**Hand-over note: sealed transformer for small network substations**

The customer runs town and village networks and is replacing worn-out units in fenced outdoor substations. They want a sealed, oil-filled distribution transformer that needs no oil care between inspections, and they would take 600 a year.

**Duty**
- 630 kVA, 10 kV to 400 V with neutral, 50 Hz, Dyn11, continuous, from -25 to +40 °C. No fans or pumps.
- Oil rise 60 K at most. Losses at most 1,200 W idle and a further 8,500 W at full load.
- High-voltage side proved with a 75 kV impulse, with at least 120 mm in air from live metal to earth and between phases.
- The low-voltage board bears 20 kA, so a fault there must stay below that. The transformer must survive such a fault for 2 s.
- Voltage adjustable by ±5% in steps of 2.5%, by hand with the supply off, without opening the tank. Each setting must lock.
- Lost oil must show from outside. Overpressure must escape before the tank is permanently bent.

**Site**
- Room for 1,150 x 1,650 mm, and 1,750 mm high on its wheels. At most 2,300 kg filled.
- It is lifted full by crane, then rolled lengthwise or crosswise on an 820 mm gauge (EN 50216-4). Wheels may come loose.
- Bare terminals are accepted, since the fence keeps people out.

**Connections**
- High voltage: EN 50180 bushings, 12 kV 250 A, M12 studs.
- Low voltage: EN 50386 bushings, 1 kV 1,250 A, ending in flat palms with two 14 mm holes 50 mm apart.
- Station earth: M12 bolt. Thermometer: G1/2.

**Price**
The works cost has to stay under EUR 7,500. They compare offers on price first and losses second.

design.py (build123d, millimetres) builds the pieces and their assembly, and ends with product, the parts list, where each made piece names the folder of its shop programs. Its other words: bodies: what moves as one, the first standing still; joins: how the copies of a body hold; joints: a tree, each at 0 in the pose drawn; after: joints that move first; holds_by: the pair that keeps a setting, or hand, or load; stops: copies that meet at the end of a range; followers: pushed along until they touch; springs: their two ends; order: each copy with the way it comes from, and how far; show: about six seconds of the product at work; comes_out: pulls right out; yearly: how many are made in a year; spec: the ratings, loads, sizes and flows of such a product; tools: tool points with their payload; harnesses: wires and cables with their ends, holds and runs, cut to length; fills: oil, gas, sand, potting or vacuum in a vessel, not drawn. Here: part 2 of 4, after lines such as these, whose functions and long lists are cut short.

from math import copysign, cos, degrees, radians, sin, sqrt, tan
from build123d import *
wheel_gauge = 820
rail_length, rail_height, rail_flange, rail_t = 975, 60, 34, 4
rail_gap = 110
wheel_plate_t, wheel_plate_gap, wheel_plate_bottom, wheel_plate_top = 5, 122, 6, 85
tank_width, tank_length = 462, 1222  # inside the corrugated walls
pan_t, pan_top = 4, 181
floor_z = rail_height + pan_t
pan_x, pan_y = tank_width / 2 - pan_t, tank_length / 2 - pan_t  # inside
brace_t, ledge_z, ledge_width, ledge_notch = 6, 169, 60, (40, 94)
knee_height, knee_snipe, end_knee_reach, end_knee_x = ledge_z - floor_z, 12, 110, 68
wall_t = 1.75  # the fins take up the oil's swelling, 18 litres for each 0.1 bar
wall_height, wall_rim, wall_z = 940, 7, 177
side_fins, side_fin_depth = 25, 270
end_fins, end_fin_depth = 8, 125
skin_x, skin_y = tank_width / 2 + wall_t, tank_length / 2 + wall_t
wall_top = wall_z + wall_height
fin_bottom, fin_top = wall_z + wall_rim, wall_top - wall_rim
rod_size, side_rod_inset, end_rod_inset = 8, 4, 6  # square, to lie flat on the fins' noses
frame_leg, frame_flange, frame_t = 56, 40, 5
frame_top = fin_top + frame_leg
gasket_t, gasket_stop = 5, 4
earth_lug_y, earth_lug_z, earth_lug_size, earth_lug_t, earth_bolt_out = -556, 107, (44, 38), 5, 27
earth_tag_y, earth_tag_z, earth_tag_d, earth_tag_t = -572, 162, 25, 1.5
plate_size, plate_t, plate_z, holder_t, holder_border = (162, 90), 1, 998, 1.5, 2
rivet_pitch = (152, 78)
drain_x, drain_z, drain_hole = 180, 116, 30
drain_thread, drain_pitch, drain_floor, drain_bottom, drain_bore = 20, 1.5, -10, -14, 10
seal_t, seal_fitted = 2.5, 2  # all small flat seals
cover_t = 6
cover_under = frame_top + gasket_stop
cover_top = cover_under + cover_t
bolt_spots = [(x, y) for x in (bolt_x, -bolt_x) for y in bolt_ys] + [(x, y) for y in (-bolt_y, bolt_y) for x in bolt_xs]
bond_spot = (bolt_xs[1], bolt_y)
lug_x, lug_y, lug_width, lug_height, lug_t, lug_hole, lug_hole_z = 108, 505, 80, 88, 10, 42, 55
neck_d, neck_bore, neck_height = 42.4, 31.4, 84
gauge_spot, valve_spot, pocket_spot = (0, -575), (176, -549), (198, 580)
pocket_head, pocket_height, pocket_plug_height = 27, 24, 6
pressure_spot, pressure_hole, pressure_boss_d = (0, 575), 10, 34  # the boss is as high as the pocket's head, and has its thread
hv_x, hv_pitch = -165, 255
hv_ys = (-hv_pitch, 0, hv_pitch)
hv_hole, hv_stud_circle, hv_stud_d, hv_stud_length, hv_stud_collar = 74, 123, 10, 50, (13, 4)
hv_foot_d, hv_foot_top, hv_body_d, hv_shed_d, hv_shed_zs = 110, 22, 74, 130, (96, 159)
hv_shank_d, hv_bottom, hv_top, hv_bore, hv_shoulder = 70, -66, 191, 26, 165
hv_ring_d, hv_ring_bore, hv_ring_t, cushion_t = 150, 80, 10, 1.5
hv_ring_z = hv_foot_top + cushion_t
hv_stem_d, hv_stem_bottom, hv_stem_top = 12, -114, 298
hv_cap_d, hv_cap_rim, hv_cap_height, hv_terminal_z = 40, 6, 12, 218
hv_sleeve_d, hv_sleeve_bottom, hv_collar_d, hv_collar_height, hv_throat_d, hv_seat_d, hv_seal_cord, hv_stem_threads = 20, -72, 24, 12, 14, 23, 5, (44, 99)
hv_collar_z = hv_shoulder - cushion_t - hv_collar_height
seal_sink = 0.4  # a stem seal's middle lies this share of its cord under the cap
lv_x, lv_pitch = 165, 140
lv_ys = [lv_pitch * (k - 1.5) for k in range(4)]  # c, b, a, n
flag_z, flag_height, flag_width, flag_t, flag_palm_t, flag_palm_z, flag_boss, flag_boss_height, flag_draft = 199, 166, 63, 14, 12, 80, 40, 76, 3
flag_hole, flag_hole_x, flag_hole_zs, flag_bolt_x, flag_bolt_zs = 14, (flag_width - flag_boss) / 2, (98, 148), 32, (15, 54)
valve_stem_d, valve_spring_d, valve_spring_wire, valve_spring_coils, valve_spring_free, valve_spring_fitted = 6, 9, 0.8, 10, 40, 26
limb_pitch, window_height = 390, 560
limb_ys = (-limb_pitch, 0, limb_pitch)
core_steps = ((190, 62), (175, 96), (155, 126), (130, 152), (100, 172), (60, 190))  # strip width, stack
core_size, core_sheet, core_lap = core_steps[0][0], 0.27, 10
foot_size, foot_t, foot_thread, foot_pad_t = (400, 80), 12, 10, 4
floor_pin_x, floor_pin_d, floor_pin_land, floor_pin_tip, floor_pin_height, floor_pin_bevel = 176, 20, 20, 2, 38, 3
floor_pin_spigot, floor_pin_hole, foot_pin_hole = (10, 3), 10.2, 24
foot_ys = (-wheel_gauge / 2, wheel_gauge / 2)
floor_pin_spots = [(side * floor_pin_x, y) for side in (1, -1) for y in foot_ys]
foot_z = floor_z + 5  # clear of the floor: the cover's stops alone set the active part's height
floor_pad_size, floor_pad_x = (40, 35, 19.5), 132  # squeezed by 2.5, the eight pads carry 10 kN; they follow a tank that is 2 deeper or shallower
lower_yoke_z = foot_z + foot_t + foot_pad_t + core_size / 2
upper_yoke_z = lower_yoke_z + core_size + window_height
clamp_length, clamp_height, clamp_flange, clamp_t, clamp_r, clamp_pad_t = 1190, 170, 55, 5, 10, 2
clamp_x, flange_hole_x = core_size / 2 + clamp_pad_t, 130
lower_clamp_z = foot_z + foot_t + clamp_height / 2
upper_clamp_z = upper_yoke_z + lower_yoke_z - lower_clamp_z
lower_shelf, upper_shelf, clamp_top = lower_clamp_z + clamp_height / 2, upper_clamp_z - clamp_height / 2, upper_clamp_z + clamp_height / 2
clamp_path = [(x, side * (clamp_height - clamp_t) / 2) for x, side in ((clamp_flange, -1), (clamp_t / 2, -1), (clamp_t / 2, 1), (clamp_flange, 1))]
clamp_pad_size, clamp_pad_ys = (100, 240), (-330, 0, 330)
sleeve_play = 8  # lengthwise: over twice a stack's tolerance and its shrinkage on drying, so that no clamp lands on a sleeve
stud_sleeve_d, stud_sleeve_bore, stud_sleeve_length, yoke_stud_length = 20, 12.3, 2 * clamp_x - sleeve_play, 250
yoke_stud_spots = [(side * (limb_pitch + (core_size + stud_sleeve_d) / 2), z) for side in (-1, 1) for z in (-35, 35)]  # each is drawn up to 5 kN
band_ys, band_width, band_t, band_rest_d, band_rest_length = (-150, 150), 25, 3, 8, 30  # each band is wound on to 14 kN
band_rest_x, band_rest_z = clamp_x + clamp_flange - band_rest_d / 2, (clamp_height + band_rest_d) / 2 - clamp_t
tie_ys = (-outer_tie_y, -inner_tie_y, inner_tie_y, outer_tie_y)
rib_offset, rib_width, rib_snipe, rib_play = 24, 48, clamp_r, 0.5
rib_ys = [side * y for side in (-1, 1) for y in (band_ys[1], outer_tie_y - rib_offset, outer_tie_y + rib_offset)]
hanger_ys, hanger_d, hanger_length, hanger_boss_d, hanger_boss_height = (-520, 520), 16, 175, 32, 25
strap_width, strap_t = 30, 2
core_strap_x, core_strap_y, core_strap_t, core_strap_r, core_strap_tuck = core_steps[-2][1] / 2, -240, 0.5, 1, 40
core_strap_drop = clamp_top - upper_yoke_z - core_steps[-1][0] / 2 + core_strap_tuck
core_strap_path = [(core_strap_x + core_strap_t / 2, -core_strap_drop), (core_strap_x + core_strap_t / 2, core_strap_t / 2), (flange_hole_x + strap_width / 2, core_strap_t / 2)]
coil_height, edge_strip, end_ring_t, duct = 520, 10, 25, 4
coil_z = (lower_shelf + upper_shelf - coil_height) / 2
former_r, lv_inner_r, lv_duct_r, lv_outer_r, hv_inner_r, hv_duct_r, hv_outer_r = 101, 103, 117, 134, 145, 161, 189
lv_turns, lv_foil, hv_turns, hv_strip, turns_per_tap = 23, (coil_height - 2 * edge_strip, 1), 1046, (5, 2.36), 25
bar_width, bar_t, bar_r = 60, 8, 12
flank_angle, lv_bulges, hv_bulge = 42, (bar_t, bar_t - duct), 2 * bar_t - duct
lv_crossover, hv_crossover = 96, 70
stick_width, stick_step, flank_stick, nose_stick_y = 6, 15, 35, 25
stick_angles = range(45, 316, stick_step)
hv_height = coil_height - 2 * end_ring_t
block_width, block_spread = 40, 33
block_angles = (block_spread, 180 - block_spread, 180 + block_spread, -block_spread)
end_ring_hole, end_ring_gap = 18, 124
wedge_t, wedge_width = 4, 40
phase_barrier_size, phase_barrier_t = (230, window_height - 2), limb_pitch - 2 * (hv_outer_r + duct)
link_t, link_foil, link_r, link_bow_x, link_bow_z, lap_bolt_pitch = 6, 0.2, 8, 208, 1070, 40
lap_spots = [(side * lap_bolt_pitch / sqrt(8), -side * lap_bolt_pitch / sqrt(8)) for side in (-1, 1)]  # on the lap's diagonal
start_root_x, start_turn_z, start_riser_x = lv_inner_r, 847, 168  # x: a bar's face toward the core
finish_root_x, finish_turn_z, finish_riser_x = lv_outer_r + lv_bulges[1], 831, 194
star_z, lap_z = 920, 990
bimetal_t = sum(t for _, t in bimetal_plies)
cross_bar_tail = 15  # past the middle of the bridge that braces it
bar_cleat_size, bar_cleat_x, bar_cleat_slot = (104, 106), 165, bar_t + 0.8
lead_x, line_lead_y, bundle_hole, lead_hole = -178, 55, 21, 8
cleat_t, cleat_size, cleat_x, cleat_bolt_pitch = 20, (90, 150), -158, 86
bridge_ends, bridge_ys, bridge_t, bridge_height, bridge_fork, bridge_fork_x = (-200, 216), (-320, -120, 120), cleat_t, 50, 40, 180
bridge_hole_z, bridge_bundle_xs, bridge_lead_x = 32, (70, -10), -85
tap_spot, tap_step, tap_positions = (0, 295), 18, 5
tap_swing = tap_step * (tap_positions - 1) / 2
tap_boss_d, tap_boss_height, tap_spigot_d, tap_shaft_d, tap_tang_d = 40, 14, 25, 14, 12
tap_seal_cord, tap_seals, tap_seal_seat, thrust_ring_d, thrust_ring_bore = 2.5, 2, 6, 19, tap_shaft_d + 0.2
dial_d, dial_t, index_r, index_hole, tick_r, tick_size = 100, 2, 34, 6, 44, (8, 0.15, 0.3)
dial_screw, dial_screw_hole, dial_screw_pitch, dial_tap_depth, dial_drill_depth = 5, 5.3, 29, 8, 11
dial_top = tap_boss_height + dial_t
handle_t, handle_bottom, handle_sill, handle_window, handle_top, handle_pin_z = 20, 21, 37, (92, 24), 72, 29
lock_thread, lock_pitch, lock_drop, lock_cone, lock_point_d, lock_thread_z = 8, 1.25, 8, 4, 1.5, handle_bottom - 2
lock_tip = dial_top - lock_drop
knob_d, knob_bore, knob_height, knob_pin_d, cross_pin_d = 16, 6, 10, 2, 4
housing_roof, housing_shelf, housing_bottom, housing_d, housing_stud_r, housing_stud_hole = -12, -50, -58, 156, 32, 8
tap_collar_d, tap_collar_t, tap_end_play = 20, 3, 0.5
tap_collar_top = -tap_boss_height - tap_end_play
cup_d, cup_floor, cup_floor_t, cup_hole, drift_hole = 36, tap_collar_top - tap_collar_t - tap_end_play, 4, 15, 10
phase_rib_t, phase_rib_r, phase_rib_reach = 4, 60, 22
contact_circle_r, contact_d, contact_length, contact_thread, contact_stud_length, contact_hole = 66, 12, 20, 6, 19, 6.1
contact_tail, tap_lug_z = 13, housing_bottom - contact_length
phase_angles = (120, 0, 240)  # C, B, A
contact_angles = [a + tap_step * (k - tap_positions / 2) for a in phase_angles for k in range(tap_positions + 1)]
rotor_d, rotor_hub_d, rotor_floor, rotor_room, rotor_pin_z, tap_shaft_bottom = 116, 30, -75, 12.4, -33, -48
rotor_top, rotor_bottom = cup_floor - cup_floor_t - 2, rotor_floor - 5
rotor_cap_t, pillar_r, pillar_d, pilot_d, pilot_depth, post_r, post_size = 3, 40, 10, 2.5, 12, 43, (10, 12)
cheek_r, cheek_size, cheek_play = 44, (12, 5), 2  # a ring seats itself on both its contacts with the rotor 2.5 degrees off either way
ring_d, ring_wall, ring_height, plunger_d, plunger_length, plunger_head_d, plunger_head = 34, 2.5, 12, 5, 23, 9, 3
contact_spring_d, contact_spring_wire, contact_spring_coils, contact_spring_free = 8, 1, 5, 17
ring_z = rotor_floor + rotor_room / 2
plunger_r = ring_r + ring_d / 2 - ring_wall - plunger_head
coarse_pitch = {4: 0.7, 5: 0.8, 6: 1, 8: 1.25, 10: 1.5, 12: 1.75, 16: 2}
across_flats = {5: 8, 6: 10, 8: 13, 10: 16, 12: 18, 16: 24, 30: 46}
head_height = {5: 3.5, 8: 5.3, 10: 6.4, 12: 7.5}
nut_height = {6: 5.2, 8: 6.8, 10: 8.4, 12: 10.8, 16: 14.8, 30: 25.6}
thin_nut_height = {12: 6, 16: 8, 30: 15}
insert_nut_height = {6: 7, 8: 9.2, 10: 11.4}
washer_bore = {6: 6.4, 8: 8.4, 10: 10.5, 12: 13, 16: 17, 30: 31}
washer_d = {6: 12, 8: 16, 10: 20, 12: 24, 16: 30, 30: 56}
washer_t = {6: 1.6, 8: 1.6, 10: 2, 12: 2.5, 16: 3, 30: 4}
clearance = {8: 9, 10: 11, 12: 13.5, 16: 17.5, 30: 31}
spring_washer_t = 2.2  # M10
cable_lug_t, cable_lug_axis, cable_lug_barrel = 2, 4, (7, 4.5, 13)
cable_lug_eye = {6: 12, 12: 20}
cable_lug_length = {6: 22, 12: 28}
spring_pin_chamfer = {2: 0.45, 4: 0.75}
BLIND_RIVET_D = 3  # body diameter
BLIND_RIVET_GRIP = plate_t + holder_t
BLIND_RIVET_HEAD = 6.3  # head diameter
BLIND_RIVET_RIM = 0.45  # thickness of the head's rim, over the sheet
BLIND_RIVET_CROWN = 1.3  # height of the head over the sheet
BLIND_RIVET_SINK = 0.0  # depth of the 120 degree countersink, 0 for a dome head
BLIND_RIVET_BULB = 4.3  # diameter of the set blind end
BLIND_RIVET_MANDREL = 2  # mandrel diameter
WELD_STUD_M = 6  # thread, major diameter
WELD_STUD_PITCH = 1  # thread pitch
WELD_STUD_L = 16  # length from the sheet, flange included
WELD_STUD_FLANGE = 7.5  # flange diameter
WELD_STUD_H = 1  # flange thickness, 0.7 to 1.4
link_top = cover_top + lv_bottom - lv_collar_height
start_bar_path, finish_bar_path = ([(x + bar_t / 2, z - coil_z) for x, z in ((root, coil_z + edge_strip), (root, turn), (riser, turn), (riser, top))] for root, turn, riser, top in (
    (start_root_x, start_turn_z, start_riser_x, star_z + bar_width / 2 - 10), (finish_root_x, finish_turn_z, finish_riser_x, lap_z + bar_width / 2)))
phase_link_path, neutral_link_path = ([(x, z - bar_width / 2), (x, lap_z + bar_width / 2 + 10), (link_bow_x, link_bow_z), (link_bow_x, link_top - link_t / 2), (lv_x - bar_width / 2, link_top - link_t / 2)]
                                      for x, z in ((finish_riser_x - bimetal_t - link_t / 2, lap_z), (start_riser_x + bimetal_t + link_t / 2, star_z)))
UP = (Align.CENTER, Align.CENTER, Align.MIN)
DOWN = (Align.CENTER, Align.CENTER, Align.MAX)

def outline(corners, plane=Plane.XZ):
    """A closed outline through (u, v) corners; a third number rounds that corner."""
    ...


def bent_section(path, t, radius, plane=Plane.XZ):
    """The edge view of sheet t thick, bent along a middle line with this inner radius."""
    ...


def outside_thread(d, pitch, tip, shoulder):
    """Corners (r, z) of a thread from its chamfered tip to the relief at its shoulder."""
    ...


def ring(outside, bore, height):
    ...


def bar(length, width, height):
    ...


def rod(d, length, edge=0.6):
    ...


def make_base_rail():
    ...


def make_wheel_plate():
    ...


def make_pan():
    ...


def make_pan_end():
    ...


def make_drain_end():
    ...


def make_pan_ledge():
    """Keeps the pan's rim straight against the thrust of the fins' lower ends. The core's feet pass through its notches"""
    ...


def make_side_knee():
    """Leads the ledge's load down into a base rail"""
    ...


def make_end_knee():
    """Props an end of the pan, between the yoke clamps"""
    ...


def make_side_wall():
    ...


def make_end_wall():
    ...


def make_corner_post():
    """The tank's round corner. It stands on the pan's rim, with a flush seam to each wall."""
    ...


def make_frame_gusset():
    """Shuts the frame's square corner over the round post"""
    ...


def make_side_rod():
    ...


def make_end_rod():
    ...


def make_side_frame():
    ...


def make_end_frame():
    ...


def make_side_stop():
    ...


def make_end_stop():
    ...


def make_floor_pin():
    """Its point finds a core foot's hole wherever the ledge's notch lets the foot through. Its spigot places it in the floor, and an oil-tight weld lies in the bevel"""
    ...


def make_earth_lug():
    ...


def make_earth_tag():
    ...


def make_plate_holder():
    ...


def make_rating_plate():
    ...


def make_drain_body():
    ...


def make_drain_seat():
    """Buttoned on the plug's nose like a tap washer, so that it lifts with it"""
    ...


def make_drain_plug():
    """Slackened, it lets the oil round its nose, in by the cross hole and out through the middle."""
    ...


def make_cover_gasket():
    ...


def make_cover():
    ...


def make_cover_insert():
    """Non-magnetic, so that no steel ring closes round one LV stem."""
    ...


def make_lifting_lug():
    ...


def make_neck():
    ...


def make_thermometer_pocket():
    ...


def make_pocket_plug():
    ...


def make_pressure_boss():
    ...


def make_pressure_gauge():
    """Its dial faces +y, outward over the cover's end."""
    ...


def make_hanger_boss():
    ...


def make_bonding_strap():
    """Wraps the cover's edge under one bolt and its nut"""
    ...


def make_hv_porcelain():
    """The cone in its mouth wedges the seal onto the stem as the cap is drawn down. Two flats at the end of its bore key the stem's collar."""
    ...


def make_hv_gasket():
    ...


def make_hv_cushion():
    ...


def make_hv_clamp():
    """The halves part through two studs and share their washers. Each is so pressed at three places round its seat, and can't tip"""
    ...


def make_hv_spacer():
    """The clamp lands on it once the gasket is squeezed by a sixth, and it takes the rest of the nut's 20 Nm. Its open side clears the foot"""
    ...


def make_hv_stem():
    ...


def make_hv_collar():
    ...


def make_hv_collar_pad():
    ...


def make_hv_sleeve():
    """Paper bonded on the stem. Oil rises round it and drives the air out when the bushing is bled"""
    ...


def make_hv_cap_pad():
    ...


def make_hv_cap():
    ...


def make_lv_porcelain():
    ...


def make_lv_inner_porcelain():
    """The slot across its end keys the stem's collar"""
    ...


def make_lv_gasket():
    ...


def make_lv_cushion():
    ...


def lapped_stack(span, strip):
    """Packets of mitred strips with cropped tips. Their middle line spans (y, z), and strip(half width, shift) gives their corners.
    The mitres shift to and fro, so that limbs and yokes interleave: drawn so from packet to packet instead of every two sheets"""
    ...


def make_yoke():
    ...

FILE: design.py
def make_top_yoke():
    """Where its sheets part for the core strap, it is drawn with a slit"""
    with BuildPart() as yoke:
        add(make_yoke(), rotation=(180, 0, 0))
        with Locations((core_strap_x + core_strap_t / 2, core_strap_y, clamp_top - upper_yoke_z)):
            Box(core_strap_t, strap_width + 2, core_strap_drop + 1, align=DOWN, mode=Mode.SUBTRACT)
    return yoke.part


def make_outer_limb():
    end = (window_height + core_size) / 2
    return lapped_stack((0, 2 * end), lambda h, s: [(-h, h - end - s), (h, -h - end - s), (h, end + h + s), (-h, end - h + s)])


def make_centre_limb():
    end = (window_height + core_size) / 2
    return lapped_stack((0, 2 * end), lambda h, s: [(0, -end - s), (h, h - end - s), (h, end - h + s), (0, end + s), (-h, end - h + s), (-h, h - end - s)])


def yoke_clamp(top_holes, bottom_holes):
    """A channel with its back on x = 0. Holes in the flanges are (y, thread)."""
    half = (clamp_height - clamp_t) / 2
    with BuildPart() as clamp:
        extrude(bent_section(clamp_path, clamp_t, clamp_r), clamp_length / 2, both=True)
        with Locations(Plane.YZ), Locations(*yoke_stud_spots):
            Hole(clearance[12] / 2)
        for z, holes in ((half, top_holes), (-half, bottom_holes)):
            for y, thread in holes:
                with Locations((flange_hole_x - clamp_x, y, z)):
                    Cylinder(clearance[thread] / 2, 2 * clamp_t, mode=Mode.SUBTRACT)
        with Locations(*[(clamp_flange, y) for y in band_ys]):
            Box(2 * band_rest_d, band_rest_length + rib_play, clamp_height, mode=Mode.SUBTRACT)
    return clamp.part


def make_lower_clamp():
    return yoke_clamp([(y, 12) for y in tie_ys], [(y, 10) for y in foot_ys])


def make_upper_clamp():
    cleat_ys = [y + side * cleat_bolt_pitch / 2 for y in limb_ys for side in (-1, 1)]
    return yoke_clamp([(y, 16) for y in hanger_ys] + [(y, 8) for y in (*bridge_ys, -bridge_ys[0], core_strap_y)], [(y, 12) for y in tie_ys] + [(y, 8) for y in cleat_ys])


def make_clamp_rib():
    """Ties a clamp's two flanges under a band or beside an outer tie rod. Its inner corners clear the bends."""
    half, heel, toe = (clamp_height - rib_play) / 2 - clamp_t, clamp_t + rib_snipe, clamp_t + rib_width
    with BuildPart() as rib:
        extrude(outline([(clamp_t, rib_snipe - half), (heel, -half), (toe, -half), (toe, half), (heel, half), (clamp_t, half - rib_snipe)]), clamp_t / 2, both=True)
    return rib.part


def make_band_rest():
    """Welded into a flange's edge, it rounds the corner that a band runs over."""
    with BuildPart() as rest:
        Cylinder(band_rest_d / 2, band_rest_length, rotation=(90, 0, 0))
    return rest.part


def make_yoke_band():
    """Resin-glass tape, wound under tension through the window (+z) and round both clamps. It presses the yoke's middle, and is no shorted turn."""
    r, crown = band_rest_d / 2, lower_yoke_z + core_size / 2 - lower_clamp_z
    half = [(band_rest_x, -band_rest_z), (band_rest_x, band_rest_z), (core_steps[0][1] / 2, crown - r)]
    centres = outline(half + [(-x, z) for x, z in reversed(half)], Plane.XY)
    with BuildPart() as band:
        with BuildSketch(Plane.XZ):
            offset(centres, r + band_t, mode=Mode.ADD)
            offset(centres, r, mode=Mode.SUBTRACT)
        extrude(amount=band_width / 2, both=True)
    return band.part


def make_floor_pad():
    return bar(*floor_pad_size)


def make_core_foot():
    with BuildPart() as foot:
        with BuildSketch():
            RectangleRounded(*foot_size, 8)
            with GridLocations(2 * floor_pin_x, 0, 2, 1):
                Circle(foot_pin_hole / 2, mode=Mode.SUBTRACT)
        extrude(amount=foot_t)
        with GridLocations(2 * flange_hole_x, 0, 2, 1):
            Hole(foot_thread / 2)
    return foot.part


def make_foot_pad():
    return bar(core_size, foot_size[1], foot_pad_t)


def make_step_block():
    """Stands on a foot pad, with a tread under each of the yoke's outer packets."""
    stairs = [(stack / 2, (core_size - width) / 2) for (_, inner), (width, outer) in zip(core_steps, core_steps[1:]) for stack in (inner, outer)]
    with BuildPart() as block:
        extrude(outline([(stairs[0][0], 0), (stairs[-1][0], 0), *stairs[::-1]]), foot_size[1] / 2, both=True)
    return block.part


def make_clamp_pad():
    return bar(*clamp_pad_size, clamp_pad_t)


def make_stud_sleeve():
    """Insulates a yoke stud from the outer limb. It is shorter than the stack, so that the clamps squeeze the yoke; its bore is gummed before the stud goes in."""
    return ring(stud_sleeve_d, stud_sleeve_bore, stud_sleeve_length)


def make_tie_sleeve():
    """Bonded on a tie rod's thread where it passes the HV windings. It ends short of the upper clamp, so that the rod's whole force presses the coils."""
    return ring(stud_sleeve_d, stud_sleeve_bore, upper_shelf - lower_shelf - sleeve_play)


def make_core_strap():
    """The core's one earth: tucked between the top yoke's sheets behind a clamp pad, and bolted to the flange."""
    with BuildPart() as strap:
        extrude(bent_section(core_strap_path, core_strap_t, core_strap_r), strap_width / 2, both=True)
        with Locations((flange_hole_x, 0)):
            Hole(clearance[8] / 2)
    return strap.part


# ======== Coils and their connections


def make_coil_former():
    return ring(2 * lv_inner_r, 2 * former_r, coil_height)


def turn_outline(r, bulge):
    """A turn leaves its circle along two straight flanks, and lies flat for the width of the lead bars."""
    angle, nose = radians(flank_angle), r + bulge
    x, y, corner = r * cos(angle), r * sin(angle), (r - nose * cos(angle)) / sin(angle)
    with BuildSketch() as sketch:
        with BuildLine():
            ThreePointArc((x, y), (-r, 0), (x, -y))
            FilletPolyline((x, -y), (nose, -corner), (nose, corner), (x, y), radius=(corner - bar_width / 2) / tan(angle / 2))
        make_face()
    return sketch.sketch


def layers(inner, outer, bulge):
    return turn_outline(outer, bulge) - turn_outline(inner, bulge)


def ducted_winding(inner, middle, outer, bulges, height, crossover_x, crossover):
    """Two groups of layers with an oil duct between them, which is left out under the leads."""
    with BuildPart() as winding:
        with BuildSketch():
            add(layers(inner, middle, bulges[0]))
            add(layers(middle + duct, outer, bulges[1]))
            with Locations((crossover_x, 0)):
                Rectangle(4 * duct, crossover)
        extrude(amount=height)
    return winding.part


def lv_layers(height):
    return ducted_winding(lv_inner_r, lv_duct_r, lv_outer_r, lv_bulges, height, lv_duct_r + duct, lv_crossover)


def make_lv_winding():
    """Foil at 10.04 V a turn, 1.62 T. All its turns, 27 thick with their paper, pass between the start bar and the finish bar."""
    return lv_layers(lv_foil[0])


def make_edge_strip():
    """The paper's margin beyond the foil, filled turn by turn with pressboard strip. It takes the coil blocks' pressure."""
    return lv_layers(edge_strip)


def make_hv_winding():
    """Layers of enamelled strip; the taps leave 1046, 1021, 996, 971 or 946 turns in circuit."""
    return ducted_winding(hv_inner_r, hv_duct_r, hv_outer_r, (hv_bulge, hv_bulge), hv_height, -hv_duct_r, hv_crossover)


def make_barrier():
    with BuildPart() as barrier:
        extrude(layers(lv_outer_r + duct, hv_inner_r - duct, hv_bulge), coil_height, dir=(0, 0, 1))
    return barrier.part


def make_duct_stick():
    return bar(duct, stick_width, coil_height)


def make_hv_stick():
    return bar(duct, stick_width, hv_height)


def make_end_ring():
    middle = hv_duct_r + duct / 2
    with BuildPart() as end:
        with BuildSketch():
            add(layers(hv_inner_r, hv_outer_r, hv_bulge))
            Rectangle(2 * hv_outer_r, end_ring_gap, align=(Align.MAX, Align.CENTER), mode=Mode.SUBTRACT)  # the leads rise here, each from its own layer
        extrude(amount=end_ring_t)
        bays = [Vector(middle, 0).rotate(Axis.Z, angle - stick_step / 2) for angle in stick_angles if angle <= 180 - 2 * stick_step]
        bays.append(Vector(middle, -1.5 * flank_stick).rotate(Axis.Z, flank_angle))
        with Locations((middle + hv_bulge, 0), *[(bay.X, side * bay.Y) for bay in bays for side in (-1, 1)]):
            Hole(end_ring_hole / 2)  # oil ways over the duct, between its sticks
    return end.part


def make_coil_block():
    return bar(hv_outer_r - lv_inner_r, block_width, coil_z - lower_shelf)


def make_limb_wedge():
    """Driven between a limb's flat and the former, it centres the coil and backs the foil against a short circuit."""
    return bar(wedge_t, wedge_width, coil_height)


def make_phase_barrier():
    """Stands in the core's window, between two HV windings."""
    return bar(*phase_barrier_size, phase_barrier_t)


def lead_bar(path):
    """Runs the foil's whole height, then out under the upper clamp and up its side."""
    with BuildPart() as lead:
        extrude(bent_section(path, bar_t, bar_r), bar_width / 2, both=True)
    return lead.part


def make_start_bar():
    return lead_bar(start_bar_path)


def make_finish_bar():
    return lead_bar(finish_bar_path)


def lapped_bar(start, end, lap_y, t=bar_t):
    """Flat bar along y, with the holes of one bolted lap."""
    with BuildPart() as flat:
        with Locations((0, (start + end) / 2)):
            Box(t, abs(end - start), bar_width)
        with Locations(Plane.YZ), Locations((lap_y, 0)), Locations(*lap_spots):
            Hole(clearance[12] / 2)
    return flat.part


def make_star_bar():
    end = limb_pitch + bar_width / 2 + 10
    return lapped_bar(-end, end, lv_ys[3])


def cross_bar(k):
    """Butt welded to the edge of coil k's finish bar, it reaches under its stem and through a bridge's fork."""
    side = copysign(1, lv_ys[k] - limb_ys[k])
    end = side * max(side * lv_ys[k] + bar_width / 2, side * bridge_ys[k] + cross_bar_tail)
    return lapped_bar(limb_ys[k] + side * bar_width / 2, end, lv_ys[k])


def make_cross_bar_a():
    return cross_bar(2)


def make_cross_bar_b():
    return cross_bar(1)


def make_cross_bar_c():
    return cross_bar(0)


def make_bimetal_plate():
    """Copper-clad aluminium, laid in each lap with like metal to like."""
    return lapped_bar(-bar_width / 2, bar_width / 2, 0, bimetal_t)


def flexible_link(path):
    """Loose copper foils, pressure welded solid at the lap and the eye. Its bow takes 4 of misfit or movement, so that none reaches the porcelain."""
    with BuildPart() as link:
        extrude(bent_section(path, link_t, link_r), bar_width / 2, both=True)
        with Locations((lv_x, 0, link_top)):
            Cylinder(clearance[30] / 2, link_t, align=DOWN, mode=Mode.SUBTRACT)
        with Locations(Plane.YZ), Locations((0, path[0][1] + bar_width / 2)), Locations(*lap_spots):
            Hole(clearance[12] / 2, link_bow_x)
    return link.part


def make_phase_link():
    return flexible_link(phase_link_path)


def make_neutral_link():
    return flexible_link(neutral_link_path)


def make_bar_cleat():
    """A comb on the upper clamp that braces a coil's two bars against short-circuit forces."""
    with BuildPart() as cleat:
        with BuildSketch():
            RectangleRounded(*bar_cleat_size, 4)
            with Locations(*[(x + bar_t / 2 - bar_cleat_x, bar_width / 2) for x in (start_riser_x, finish_riser_x)]):
                SlotCenterToCenter(2 * bar_width, bar_cleat_slot, rotation=90, mode=Mode.SUBTRACT)
        extrude(amount=cleat_t)
        with Locations((flange_hole_x - bar_cleat_x, 0)), GridLocations(0, cleat_bolt_pitch, 1, 2):
            Hole(clearance[8] / 2)
    return cleat.part


def make_lead_cleat():
    with BuildPart() as cleat:
        Box(*cleat_size, cleat_t, align=UP)
        with Locations((lead_x - cleat_x, 0)):
            Hole(bundle_hole / 2)
            with GridLocations(0, 2 * line_lead_y, 1, 2):
                Hole(lead_hole / 2)
        with Locations((-flange_hole_x - cleat_x, 0)), GridLocations(0, cleat_bolt_pitch, 1, 2):
            Hole(clearance[8] / 2)
    return cleat.part


def bridge_blank():
    """Lies flat, its height along y. The HV leads pass through it, it holds the top yoke down, and its fork braces a cross bar against short-circuit forces."""
    (left, right), slot_top = bridge_ends, lap_z + bar_width / 2 - clamp_top + 2
    with BuildPart() as bridge:
        with BuildSketch():
            add(outline([(left, 0), (bridge_fork_x, 0, 5), (bridge_fork_x, -bridge_fork), (right, -bridge_fork), (right, bridge_height, 10), (left, bridge_height)], Plane.XY))
            with Locations((finish_riser_x + bar_t / 2, slot_top - bridge_fork / 2)):
                SlotCenterToCenter(bridge_fork, bar_cleat_slot, rotation=90, mode=Mode.SUBTRACT)
        extrude(amount=bridge_t)
    return bridge.part


def make_lead_bridge():
    with BuildPart() as bridge:
        add(bridge_blank())
        for d, xs in ((bundle_hole, bridge_bundle_xs), (lead_hole, (bridge_lead_x, lead_x))):
            with Locations(*[(x, bridge_hole_z) for x in xs]):
                Hole(d / 2)
        with Locations(Plane.XZ), Locations((0, bridge_t / 2)), GridLocations(2 * flange_hole_x, 0, 2, 1):
            Hole(clearance[8] / 2)
    return bridge.part


def make_yoke_packing():
    """Fills the gap between the top yoke and a bridge. Its thickness is chosen once the coils are dry and the tie rods drawn up again."""
    return bar(core_steps[0][1], bridge_t, clamp_top - upper_yoke_z - core_size / 2)


# ======== Off-circuit tap changer


def make_tap_boss():
    """Stainless, since rain reaches the seat of its two shaft seals."""
    r, spigot, bore, top = tap_boss_d / 2, tap_spigot_d / 2, tap_shaft_d / 2, tap_boss_height
    seal, seat, core = bore + 0.8 * tap_seal_cord, top - tap_seal_seat, dial_screw - coarse_pitch[dial_screw]
    with BuildPart() as boss:
        revolve(outline([(bore, -top), (spigot - 1, -top), (spigot, 1 - top), (spigot, 0), (r, 0), (r, top, 0.5), (seal, top, 0.5), (seal, seat), (bore, seat)]), Axis.Z)
        with Locations((0, 0, top)), GridLocations(0, dial_screw_pitch, 1, 2):
            Hole(dial_screw / 2, dial_tap_depth)
            Hole(core / 2, dial_drill_depth)
    return boss.part


def make_dial():
    reach = tap_swing - degrees(0.2 / index_r)
    with BuildPart() as dial:
        with BuildSketch():
            Circle(dial_d / 2)
            Circle(tap_shaft_d / 2 + 0.25, mode=Mode.SUBTRACT)
            with GridLocations(0, dial_screw_pitch, 1, 2):
                Circle(dial_screw_hole / 2, mode=Mode.SUBTRACT)
            with PolarLocations(index_r, tap_positions, -tap_swing, tap_step * tap_positions):
                Circle(index_hole / 2, mode=Mode.SUBTRACT)
            with BuildLine(mode=Mode.PRIVATE):
                track = CenterArc((0, 0), index_r, 180 - reach, 2 * reach)
            SlotArc(track, cross_pin_d + 0.4, mode=Mode.SUBTRACT)  # its ends stop the handle
        extrude(amount=dial_t)
        with Locations((0, 0, dial_t)), PolarLocations(tick_r, tap_positions, -tap_swing, tap_step * tap_positions):
            Box(*tick_size, align=DOWN, mode=Mode.SUBTRACT)
    return dial.part


def make_tap_shaft():
    """Its collar is shut in between the boss and the housing's cup, so that it stays in place with the handle off."""
    r, tang, top = tap_shaft_d / 2 - 0.03, tap_tang_d / 2 - 0.02, handle_sill - 1
    collar, under = tap_collar_d / 2, tap_collar_top - tap_collar_t
    with BuildPart() as shaft:
        revolve(outline([(0, tap_shaft_bottom), (r - 1, tap_shaft_bottom), (r, tap_shaft_bottom + 1), (r, under), (collar, under), (collar, tap_collar_top), (r, tap_collar_top),
                         (r, handle_bottom - 3), (tang, handle_bottom), (tang, top - 0.5), (tang - 0.5, top), (0, top)]), Axis.Z)
        with Locations(Plane.XZ), Locations((0, handle_pin_z), (0, rotor_pin_z)):
            Hole(cross_pin_d / 2)
    return shaft.part


def make_thrust_ring():
    """Carries the handle on the dial, and so earths it."""
    return ring(thrust_ring_d, thrust_ring_bore, handle_bottom - dial_top - 0.1)


def make_tap_handle():
    end = dial_d / 2
    with BuildPart() as handle:
        extrude(outline([(-end, handle_bottom, 3), (end - 8, handle_bottom, 1), (end, handle_sill - 2, 5), (end, handle_top, 5), (-end, handle_top, 5)]), handle_t / 2, both=True)
        with BuildSketch(Plane.XZ), Locations((0, handle_sill)):
            RectangleRounded(*handle_window, 4.5, align=(Align.CENTER, Align.MIN))
        extrude(amount=handle_t, both=True, mode=Mode.SUBTRACT)
        for x, d in ((0, tap_tang_d), (index_r, lock_thread), (-index_r, cross_pin_d)):  # shaft, lock screw, stop pin
            with Locations((x, 0, handle_bottom)):
                Cylinder(d / 2, handle_sill - handle_bottom, align=UP, mode=Mode.SUBTRACT)
        with Locations(Plane.XZ), Locations((0, handle_pin_z)):
            Hole(cross_pin_d / 2)
    return handle.part


def make_lock_screw():
    """Its cone draws the handle onto a tap. Between two taps it stands on the dial, and its knob stays high by the whole drop."""
    r, tip, spigot, top = lock_thread / 2, index_hole / 2 - 0.15, knob_bore / 2 - 0.02, handle_sill + knob_height - 1
    with BuildPart() as screw:
        revolve(outline([(0, lock_tip), (lock_point_d / 2, lock_tip), (tip, lock_tip + lock_cone), (tip, lock_thread_z), (r, lock_thread_z + 1), (r, handle_sill),
                         (spigot, handle_sill), (spigot, top, 0.5), (0, top)]), Axis.Z)
        with Locations(Plane.XZ), Locations((0, handle_sill + knob_height / 2)):
            Hole(knob_pin_d / 2)
    return screw.part


def make_lock_knob():
    with BuildPart() as knob:
        add(rod(knob_d, knob_height))
        Hole(knob_bore / 2)
        with Locations(Plane.XZ), Locations((0, knob_height / 2)):
            Hole(knob_pin_d / 2)
    return knob.part


def housing_holes():
    """For the shaft, the studs and the fixed contacts; they widen downward by their draft."""
    with BuildPart() as holes:
        for d, r, angles, low, high in ((cup_hole, 0, [0], cup_floor - cup_floor_t, cup_floor), (housing_stud_hole, housing_stud_r, phase_angles, housing_roof, -cover_t),
                                        (contact_hole, contact_circle_r, contact_angles, housing_bottom, housing_shelf)):
            with Locations(*[Rot(0, 0, angle) for angle in angles]), Locations((r, 0, low)):
                Cone(d / 2 + 0.1, d / 2, high - low, align=UP)
    return holes.part


def housing_moulding():
    """A hat, whose cup centres it on the boss. Ribs over and under its shelf part the phases."""
    rim, cup, socket, low = housing_d / 2, cup_d / 2, tap_spigot_d / 2, cup_floor - cup_floor_t
    with BuildPart() as housing:
        revolve(outline([(0, cup_floor), (0, low), (cup - 0.3, low, 2), (cup, housing_roof, 2), (44, housing_roof, 2), (49, housing_bottom), (rim, housing_bottom), (rim - 0.2, housing_shelf, 2),
                         (53, housing_shelf, 3), (48.5, -cover_t, 5), (socket + 0.35, -cover_t, 1), (socket + 0.1, cup_floor, 1)]), Axis.Z)
        for inner, side in ((50, 1), (phase_rib_r, -1)):
            with BuildSketch(Plane.XY.offset(housing_bottom)), PolarLocations(inner, 3, 60):
                RectangleRounded(rim - 3 - inner, phase_rib_t, 1.5, align=(Align.MIN, Align.CENTER))
            extrude(amount=side * phase_rib_reach, taper=1)
        add(housing_holes(), mode=Mode.SUBTRACT)
    return housing.part


def make_tap_housing():
    with BuildPart() as housing:
        add(housing_moulding())
        with Locations(Plane.XZ), Locations((0, rotor_pin_z)):
            Hole(drift_hole / 2)  # the rotor's pin is pressed in through one, against a dolly in the other
    return housing.part


def make_fixed_contact():
    """A stud through the housing, a round face for the ring, and a stud for the lug of its tap lead."""
    r, pitch, end = contact_d / 2, coarse_pitch[contact_thread], -contact_length - contact_tail
    with BuildPart() as contact:
        revolve(outline([(0, contact_stud_length), *outside_thread(contact_thread, pitch, contact_stud_length, 0), (r, 0), (r, -contact_length),
                         *outside_thread(contact_thread, pitch, end, -contact_length)[::-1], (0, end)]), Axis.Z)
    return contact.part


def rotor_moulding():
    """A disc on a hub, with three posts for the plungers and three pillars for the cap. Two cheeks drive each ring, so that its plunger bears no side load."""
    disc, hub, bore = rotor_d / 2, rotor_hub_d / 2, tap_shaft_d / 2
    with BuildPart() as rotor:
        revolve(outline([(0, tap_shaft_bottom - 10), (bore, tap_shaft_bottom - 10, 2), (bore + 1, rotor_bottom, 1), (disc, rotor_bottom), (disc - 0.1, rotor_floor), (hub + 0.8, rotor_floor, 2),
                         (hub - 0.3, rotor_top), (bore + 0.25, rotor_top), (bore, tap_shaft_bottom), (0, tap_shaft_bottom)]), Axis.Z)
        with BuildSketch(Plane.XY.offset(rotor_floor)):
            with PolarLocations(post_r - post_size[0] / 2, 3):
                RectangleRounded(*post_size, 1.5)
            with PolarLocations(cheek_r, 3), GridLocations(0, ring_d + 2 * cheek_play + cheek_size[1], 1, 2):
                RectangleRounded(*cheek_size, 1.5)
            with PolarLocations(pillar_r, 3, 60):
                Circle(pillar_d / 2)
        extrude(amount=rotor_room, taper=1)
    return rotor.part


def make_rotor():
    with BuildPart() as rotor:
        add(rotor_moulding())
        with Locations((0, 0, ring_z)), PolarLocations(post_r - post_size[0] / 2, 3):
            Cylinder(plunger_d / 2, post_size[0], rotation=(0, 90, 0), mode=Mode.SUBTRACT)
        with Locations((0, 0, rotor_floor + rotor_room)), PolarLocations(pillar_r, 3, 60):
            Hole(pilot_d / 2, pilot_depth)
        with Locations(Plane.XZ), Locations((0, rotor_pin_z)):
            Hole(cross_pin_d / 2)
    return rotor.part


def make_rotor_cap():
    with BuildPart() as cap:
        add(ring(rotor_d, rotor_hub_d + 2, rotor_cap_t))
        with PolarLocations(pillar_r, 3, 60):
            Hole(1.6)
    return cap.part


def make_contact_ring():
    with BuildPart() as contact:
        add(rod(ring_d, ring_height, 0.8))
        Hole(ring_d / 2 - ring_wall)
    return contact.part


def make_plunger():
    r, head = plunger_d / 2 - 0.05, plunger_head_d / 2
    with BuildPart() as plunger:
        revolve(outline([(0, -plunger_length), (r, -plunger_length, 0.5), (r, 0), (head, 0), (head, plunger_head / 3), (0.8, plunger_head), (0, plunger_head)]), Axis.Z)
    return plunger.part


def make_contact_spring():
    return ring(contact_spring_d, contact_spring_d - 2 * contact_spring_wire, plunger_r - post_r)  # presses with 23 N


# ======== Standard parts


def hexagon(d, height):
    flat = across_flats[d] / 2
    corner = flat / cos(radians(30))
    edge = (corner - flat) * tan(radians(35))
    with BuildPart() as body:
        with BuildSketch():
            RegularPolygon(corner, 6)
        extrude(amount=height)
        revolve(outline([(0, 0), (flat - 0.1, 0), (corner + 0.1, edge), (corner + 0.1, height - edge), (flat - 0.1, height), (0, height)]), Axis.Z, mode=Mode.INTERSECT)
    return body.part


def make_stud(d, length):
    with BuildPart() as stud:
        Cylinder(d / 2, length, align=DOWN)
        chamfer(stud.edges().sort_by(Axis.Z)[0], 0.6)
    return stud.part


def make_bolt(d, length):
    with BuildPart() as bolt:
        add(hexagon(d, head_height[d]))
        add(make_stud(d, length))
    return bolt.part


def make_nut(d, height=None):
    with BuildPart() as nut:
        add(hexagon(d, height or nut_height[d]))
        Hole(d / 2)
    return nut.part


def make_insert_nut(d):
    with BuildPart() as nut:
        add(make_nut(d))
        add(ring(0.9 * across_flats[d], d, insert_nut_height[d]))
    return nut.part


def make_washer(d):
    return ring(washer_d[d], washer_bore[d], washer_t[d])


def make_spring_washer():
    with BuildPart() as washer:
        add(ring(18.1, 10.2, spring_washer_t))
        with Locations((9, 0, spring_washer_t / 2)):
            Box(9, 0.5, 4 * spring_washer_t, rotation=(30, 0, 0), mode=Mode.SUBTRACT)
    return washer.part


def make_coned_washer(outside, bore, t, height):
    with BuildPart() as washer:
        revolve(outline([(outside / 2, 0), (outside / 2, t), (bore / 2, height), (bore / 2, height - t)]), Axis.Z)
    return washer.part


def make_spring_pin(d, length):
    wall = 0.2 * d
    with BuildPart() as pin:
        Cylinder(d / 2, length, align=DOWN)
        chamfer(pin.edges().filter_by(GeomType.CIRCLE), spring_pin_chamfer[d], wall / 2)
        Hole(d / 2 - wall)
        with Locations((0, -d / 2)):
            Box(0.12 * d, d, length, align=DOWN, mode=Mode.SUBTRACT)
    return pin.part


def make_weld_stud_stud():
    up = (Align.CENTER, Align.CENTER, Align.MIN)
    with BuildPart() as stud:
        Cylinder(WELD_STUD_FLANGE / 2, WELD_STUD_H, align=up)
        chamfer(stud.edges().group_by(Axis.Z)[-1], 0.25 * WELD_STUD_H)
        Cylinder(WELD_STUD_M / 2 - 0.33 * WELD_STUD_PITCH, 2, align=up)  # plain neck, where the rolled thread runs out
        with Locations((0, 0, 2)):
            Cylinder(WELD_STUD_M / 2, WELD_STUD_L - 2, align=up)  # the thread, at its major diameter
        chamfer(stud.edges().group_by(Axis.Z)[-1], 0.6 * WELD_STUD_PITCH)
    return stud.part


def make_hv_stud():
    with BuildPart() as stud:
        Cylinder(hv_stud_collar[0] / 2, hv_stud_collar[1], align=UP)  # the weld collar that the ferrule forms
        fillet(stud.edges().group_by(Axis.Z)[-1], 1)
        add(rod(hv_stud_d, hv_stud_length))
    return stud.part


def make_cable_lug(d):
    barrel_d, bore, depth = cable_lug_barrel
    with BuildPart() as lug:
        with BuildSketch():
            Circle(cable_lug_eye[d] / 2)
            Rectangle(cable_lug_length[d] - 10, barrel_d, align=(Align.MIN, Align.CENTER))
            Circle(washer_bore[d] / 2, mode=Mode.SUBTRACT)
        extrude(amount=cable_lug_t)
        with BuildSketch(Plane.YZ.offset(cable_lug_length[d])), Locations((0, cable_lug_axis)):
            Circle(barrel_d / 2)
            Circle(bore / 2, mode=Mode.SUBTRACT)
        extrude(amount=-depth)
    return lug.part


def make_o_ring(bore, cord):
    with BuildPart() as seal:
        Torus((bore + cord) / 2, cord / 2)
    return seal.part


def make_cap_screw():
    with BuildPart() as screw:
        revolve(outline([(0, -13), (0.3, -13), (1.45, -10.7), (1.45, 0), (2.75, 0), (2.75, 2.4, 1.2), (0, 2.4)]), Axis.Z)
        with Locations((0, 0, 2.4)), PolarLocations(0, 2, 0, 180):
            Box(3, 0.6, 1.5, align=DOWN, mode=Mode.SUBTRACT)
    return screw.part


def make_blind_rivet_body():
    bore, back = BLIND_RIVET_MANDREL / 2, -BLIND_RIVET_GRIP
    with BuildPart() as body:
        with BuildSketch(Plane.XZ):
            with BuildLine():
                Polyline((BLIND_RIVET_HEAD / 2, BLIND_RIVET_RIM), (BLIND_RIVET_HEAD / 2, 0), (BLIND_RIVET_D / 2, -BLIND_RIVET_SINK), (BLIND_RIVET_D / 2, back))
                Spline((BLIND_RIVET_D / 2, back), (BLIND_RIVET_BULB / 2, back - 0.4 * BLIND_RIVET_D), (0.54 * BLIND_RIVET_D, back - BLIND_RIVET_D), tangents=((1, 0), (-0.2, -1)))  # swollen by the mandrel
                Polyline((0.54 * BLIND_RIVET_D, back - BLIND_RIVET_D), (bore, back - BLIND_RIVET_D), (bore, BLIND_RIVET_CROWN))
                ThreePointArc((bore, BLIND_RIVET_CROWN), (0.32 * BLIND_RIVET_HEAD, BLIND_RIVET_RIM + 0.72 * (BLIND_RIVET_CROWN - BLIND_RIVET_RIM)), (BLIND_RIVET_HEAD / 2, BLIND_RIVET_RIM))
            make_face()
        revolve(axis=Axis.Z)
    return body.part


def make_blind_rivet_mandrel():
    top, tail = 0.3 * BLIND_RIVET_CROWN, -BLIND_RIVET_GRIP - BLIND_RIVET_D
    with BuildPart() as mandrel:
        with Locations((0, 0, (top + tail) / 2)):
            Cylinder(BLIND_RIVET_MANDREL / 2, top - tail)  # broken off inside the head
        with Locations((0, 0, tail - 0.2 * BLIND_RIVET_D)):
            Cylinder(0.46 * BLIND_RIVET_D, 0.4 * BLIND_RIVET_D)
        fillet(mandrel.edges().group_by(Axis.Z)[0], 0.25 * BLIND_RIVET_D)
    return mandrel.part


# ======== Places


def at(x=0, y=0, z=0, turn=0):
    return Location((x, y, z), (0, 0, turn))


def up(z):
    return Pos(0, 0, z)


def hanging(z):
    return Pos(0, 0, z) * Rot(180, 0, 0)


def sticks_on(r, nose=None, without=None):
    """The sticks on a layer of radius r: round its arc, on both flanks, and on its flat if that has a duct, at x = nose."""
    return [*[at(turn=angle) * at(r + duct / 2) for angle in stick_angles if angle != without],
            *[at(turn=side * flank_angle) * at(r + duct / 2, -side * flank_stick) for side in (-1, 1)],
            *[at(nose + duct / 2, side * nose_stick_y) for side in (-1, 1) if nose]]


TO_X, TO_FRONT = Rot(0, 90, 0), Rot(90, 0, 0)  # they lay a piece's z along +x and along -y
both_sides = [at(), at(turn=180)]  # LV side, HV side
sides = [half * at(tank_width / 2, turn=-90) for half in both_sides]
ends = [half * at(0, -tank_length / 2, turn=180) for half in both_sides]
corner_places = [half * at(side * skin_x, skin_y, turn=turn) for half in both_sides for side, turn in ((1, 0), (-1, 90))]
rail_places = [at(0, y) * half * at(0, rail_gap / 2) for y in foot_ys for half in both_sides]
wheel_plate_places = [at(0, y) * half * at((wheel_gauge + side * (wheel_plate_gap + wheel_plate_t)) / 2) for y in foot_ys for half in both_sides for side in (-1, 1)]
side_knee_places = [half * at(pan_x, y + side * (rail_gap + rail_t) / 2, floor_z) for half in both_sides for y in foot_ys for side in (-1, 1)]
end_knee_places = [half * at(side * end_knee_x, -pan_y, floor_z, -90) for half in both_sides for side in (-1, 1)]
drain = at(drain_x, -tank_length / 2, drain_z) * TO_FRONT
earth_lug = at(tank_width / 2, earth_lug_y + earth_lug_t, earth_lug_z) * TO_FRONT
earth_bolt = earth_lug * at(earth_bolt_out)
holder = at(0, -skin_y - end_fin_depth, plate_z) * TO_FRONT
rivets = [holder * p * up(holder_t + plate_t) for p in GridLocations(*rivet_pitch, 2, 2)]
washer_spots = [spot for spot in bolt_spots if spot != bond_spot]

hv = [at(hv_x, y, cover_top) for y in hv_ys]
hv_studs = [p * at(turn=angle) * at(hv_stud_circle / 2) for p in hv for angle in (0, 90, 180, 270)]
hv_halves = [p * at(turn=angle) for p in hv for angle in (0, 180)]

hv_lug_z = hv_sleeve_bottom - nut_height[12] - 2 * washer_t[12]
cable_lugs = [p * at(z=hv_lug_z - cable_lug_t, turn=angle) * side for side, angles in ((up(0), (90, 75, -60)), (hanging(0), (-90, 105, 90))) for p, angle in zip(hv, angles)]
lv = [at(lv_x, y, cover_top) for y in lv_ys]
flag_bolts = [p * at(flag_bolt_x, 0, flag_z + z) * TO_FRONT for p in lv for z in flag_bolt_zs]
gauge, valve = at(*gauge_spot, cover_top + neck_height), at(*valve_spot, cover_top + neck_height)
valve_spring_z = seal_fitted - valve_spring_fitted

core_middle = (lower_yoke_z + upper_yoke_z) / 2
foot_bolts = [half * at(flange_hole_x, y, foot_z + foot_t + clamp_t) for half in both_sides for y in foot_ys]
yoke_studs = [at(0, y, level + z) * TO_X for level in (lower_clamp_z, upper_clamp_z) for y, z in yoke_stud_spots]
rib_places = [half * at(clamp_x, y, z) for z in (lower_clamp_z, upper_clamp_z) for half in both_sides for y in rib_ys]
band_rests = [half * at(band_rest_x, y, z + side * band_rest_z) for z in (lower_clamp_z, upper_clamp_z) for half in both_sides for y in band_ys for side in (-1, 1)]
ties = [half * at(flange_hole_x, y) for half in both_sides for y in tie_ys]
hangers = [half * at(flange_hole_x, y) for half in both_sides for y in hanger_ys]
yoke_seats = [p * side * up(clamp_x + clamp_t) for side in (up(0), hanging(0)) for p in yoke_studs]
tie_seats = [p * level for level in (hanging(lower_shelf - clamp_t), up(upper_shelf + clamp_t)) for p in ties]
hanger_seats = [p * level for level in (up(clamp_top), hanging(clamp_top - clamp_t)) for p in hangers]
coils = [at(0, y, coil_z) for y in limb_ys]
stick_rings = [sticks_on(lv_duct_r), *[sticks_on(r, r + hv_bulge) for r in (lv_outer_r, hv_inner_r - duct)]]  # in the LV winding, on it, on the barrier
hv_stick_ring = sticks_on(hv_duct_r, hv_duct_r + hv_bulge, without=180)
windows = [at(0, side * limb_pitch / 2) for side in (-1, 1)]
hv_sticks = [p * stick for p in coils for stick in hv_stick_ring] + [p * at(0, side * (phase_barrier_t + duct) / 2, coil_z, 90) for p in windows for side in (-1, 1)]
block_places = [at(0, y, z, angle) * at((lv_inner_r + hv_outer_r) / 2) for z in (lower_shelf, coil_z + coil_height) for y in limb_ys for angle in block_angles]
lap_centres = [(finish_riser_x + bar_t, y, lap_z) for y in lv_ys[:3]] + [(start_riser_x + bimetal_t + link_t, lv_ys[3], star_z)]  # on the outer face
laps = [at(x, y + along, z + high) * TO_X for x, y, z in lap_centres for along, high in lap_spots]
lap_backs = [p * hanging(-bar_t - bimetal_t - link_t) for p in laps]
bimetal_places = [at(finish_riser_x - bimetal_t / 2, y, lap_z) for y in lv_ys[:3]] + [at(start_riser_x + bimetal_t / 2, lv_ys[3], star_z)]
link_eyes = [p * hanging(link_top - cover_top - link_t) for p in lv]
cleat_bolts = [at(x, y + side * cleat_bolt_pitch / 2, upper_shelf + clamp_t) for x in (-flange_hole_x, flange_hole_x) for y in limb_ys for side in (-1, 1)]
bridge_bolts = [at(x, y, clamp_top) for y in bridge_ys for x in (-flange_hole_x, flange_hole_x)]
strap_bolt = at(flange_hole_x, core_strap_y, clamp_top)

tap = at(*tap_spot, cover_top, -90)
lock = tap * at(index_r)
housing_studs = [tap * at(turn=angle) * at(housing_stud_r) for angle in phase_angles]
contacts = [tap * at(turn=angle) * at(contact_circle_r) for angle in contact_angles]
tap_lugs = [p * hanging(tap_lug_z) for p in contacts]
phases = [tap * at(z=ring_z, turn=angle) for angle in phase_angles]

if __name__ == "__main__":
    nut = {d: make_nut(d) for d in nut_height}
    thin_nut = {d: make_nut(d, height) for d, height in thin_nut_height.items()}
    insert_nut = {d: make_insert_nut(d) for d in insert_nut_height}
    washer = {d: make_washer(d) for d in washer_t}
    bolt_m10 = make_bolt(10, 30)

    def placed(piece, places, then=Location()):
        return [place * then * piece for place in places]

    assembly = Compound(children=[
        *placed(make_base_rail(), rail_places),  # Base rail
        *placed(make_wheel_plate(), wheel_plate_places),  # Wheel plate
        up(rail_height) * make_pan(),  # Pan-1
        at(0, (tank_length - pan_t) / 2, rail_height) * make_pan_end(),  # Pan end-1
        at(0, (pan_t - tank_length) / 2, rail_height) * make_drain_end(),  # Drain end-1
        *placed(make_floor_pin(), [at(*spot, floor_z) for spot in floor_pin_spots]),  # Floor pin
        *placed(make_side_knee(), side_knee_places),  # Side knee
        *placed(make_end_knee(), end_knee_places),  # End knee
        *placed(make_pan_ledge(), both_sides, at(pan_x, 0, ledge_z)),  # Pan ledge
        *placed(make_side_wall(), sides, up(wall_z)),  # Side wall
        *placed(make_end_wall(), ends, up(wall_z)),  # End wall
        *placed(make_corner_post(), corner_places, up((pan_top + wall_top) / 2) * Rot(-90, 0, 0)),  # Corner post
        *placed(make_side_rod(), [p * at(0, wall_t + side_fin_depth + rod_size / 2, z) for p in sides for z in (fin_bottom + side_rod_inset, fin_top - side_rod_inset)]),  # Side rod
        *placed(make_end_rod(), [p * at(0, wall_t + end_fin_depth + rod_size / 2, z) for p in ends for z in (fin_bottom + end_rod_inset, fin_top - end_rod_inset)]),  # End rod
        *placed(make_side_frame(), sides, at(0, wall_t, frame_top)),  # Side frame
        *placed(make_end_frame(), ends, at(0, wall_t, frame_top)),  # End frame
        *placed(make_frame_gusset(), corner_places, up(wall_top)),  # Frame gusset
        *placed(make_side_stop(), sides, at(0, wall_t + gasket_stop / 2, frame_top)),  # Side stop
        *placed(make_end_stop(), ends, at(0, wall_t + gasket_stop / 2, frame_top)),  # End stop
        earth_lug * make_earth_lug(),  # Earth lug-1
        earth_bolt * hanging(-washer_t[12]) * make_bolt(12, 30),  # Earth bolt-1
        *placed(washer[12], [earth_bolt * hanging(0), earth_bolt * up(earth_lug_t)]),  # Earth washer
        earth_bolt * up(earth_lug_t + washer_t[12]) * nut[12],  # Earth nut-1
        at(tank_width / 2, earth_tag_y, earth_tag_z) * TO_X * make_earth_tag(),  # Earth tag-1
        holder * make_plate_holder(),  # Plate holder-1
        holder * up(holder_t) * make_rating_plate(),  # Rating plate-1
        *placed(make_blind_rivet_body(), rivets),  # Rivet
        *placed(make_blind_rivet_mandrel(), rivets),  # Rivet mandrel
        drain * make_drain_body(),  # Drain body-1
        drain * up(drain_floor) * make_drain_seat(),  # Drain seat-1
        drain * make_drain_plug(),  # Drain plug-1

        up(frame_top) * make_cover_gasket(),  # Cover gasket-1
        up(cover_under) * make_cover(),  # Cover-1
        at(lv_x, 0, cover_under) * make_cover_insert(),  # Cover insert-1
        *placed(make_lifting_lug(), GridLocations(2 * lug_x, 2 * lug_y, 2, 2), up(cover_top)),  # Lifting lug
        *placed(make_neck(), [gauge, valve], up(-neck_height)),  # Neck
        at(*pocket_spot, cover_top) * make_thermometer_pocket(),  # Thermometer pocket-1
        at(*pocket_spot, cover_top + pocket_height) * make_pocket_plug(),  # Pocket plug-1
        at(*pressure_spot, cover_top) * make_pressure_boss(),  # Pressure boss-1
        at(*pressure_spot, cover_top + pocket_height) * make_pressure_gauge(),  # Pressure gauge-1
        *placed(make_hanger_boss(), hangers, hanging(cover_under)),  # Hanger boss
        at(*bond_spot, cover_top) * make_bonding_strap(),  # Bonding strap-1
        *placed(bolt_m10, [at(*spot, cover_top + washer_t[10]) for spot in bolt_spots]),  # Cover bolt
        *placed(washer[10], [at(*spot) * level for level in (up(cover_top), hanging(frame_top - frame_t)) for spot in washer_spots]),  # Cover washer
        *placed(nut[10], [at(*spot) for spot in bolt_spots], hanging(frame_top - frame_t - washer_t[10])),  # Cover nut

        *placed(make_hv_stud(), hv_studs),  # HV stud
        *placed(make_hv_gasket(), hv),  # HV gasket
        *placed(make_hv_porcelain(), hv),  # HV porcelain
        *placed(make_hv_cushion(), hv_halves, up(hv_foot_top)),  # HV cushion
        *placed(make_hv_spacer(), hv_studs),  # HV spacer
        *placed(make_hv_clamp(), hv_halves, up(hv_ring_z)),  # HV clamp
        *placed(washer[10], hv_studs, up(hv_ring_z + hv_ring_t)),  # HV clamp washer
        *placed(insert_nut[10], hv_studs, at(z=hv_ring_z + hv_ring_t + washer_t[10], turn=30)),  # HV clamp nut
        *placed(make_hv_stem(), hv, up(hv_stem_bottom)),  # HV stem
        *placed(make_hv_collar(), hv, up(hv_collar_z)),  # HV collar
        *placed(make_hv_collar_pad(), hv, hanging(hv_shoulder)),  # HV collar pad
        *placed(make_hv_sleeve(), hv, up(hv_sleeve_bottom)),  # HV sleeve
        *placed(make_o_ring(hv_stem_d, hv_seal_cord), hv, up(hv_top - seal_sink * hv_seal_cord)),  # HV seal
        *placed(make_hv_cap_pad(), hv, hanging(hv_top)),  # HV cap pad
        *placed(make_hv_cap(), hv, up(hv_top)),  # HV cap
        *placed(nut[12], hv, up(hv_top + hv_cap_height)),  # HV cap nut
        *placed(nut[12], [p * up(hv_terminal_z + z) for z in (0, nut_height[12] + 2 * washer_t[12]) for p in hv]),  # HV terminal nut
        *placed(washer[12], [p * up(hv_terminal_z + nut_height[12] + z) for z in (0, washer_t[12]) for p in hv]),  # HV terminal washer
        *placed(washer[12], [p * hanging(z) for z in (hv_sleeve_bottom, hv_lug_z + washer_t[12], hv_lug_z - 2 * cable_lug_t) for p in hv]),  # HV inner washer
        *placed(nut[12], [p * hanging(z - washer_t[12]) for z in (hv_sleeve_bottom, hv_lug_z - 2 * cable_lug_t) for p in hv]),  # HV inner nut
        *placed(thin_nut[12], hv, hanging(hv_lug_z - 2 * cable_lug_t - washer_t[12] - nut_height[12])),  # HV lock nut
        *placed(make_cable_lug(12), cable_lugs),  # Cable lug

        *placed(make_lv_gasket(), lv),  # LV gasket
        *placed(make_lv_porcelain(), lv),  # LV porcelain
        *placed(make_lv_cushion(), lv, hanging(-cover_t)),  # LV cushion
        *placed(make_lv_inner_porcelain(), lv),  # LV inner porcelain
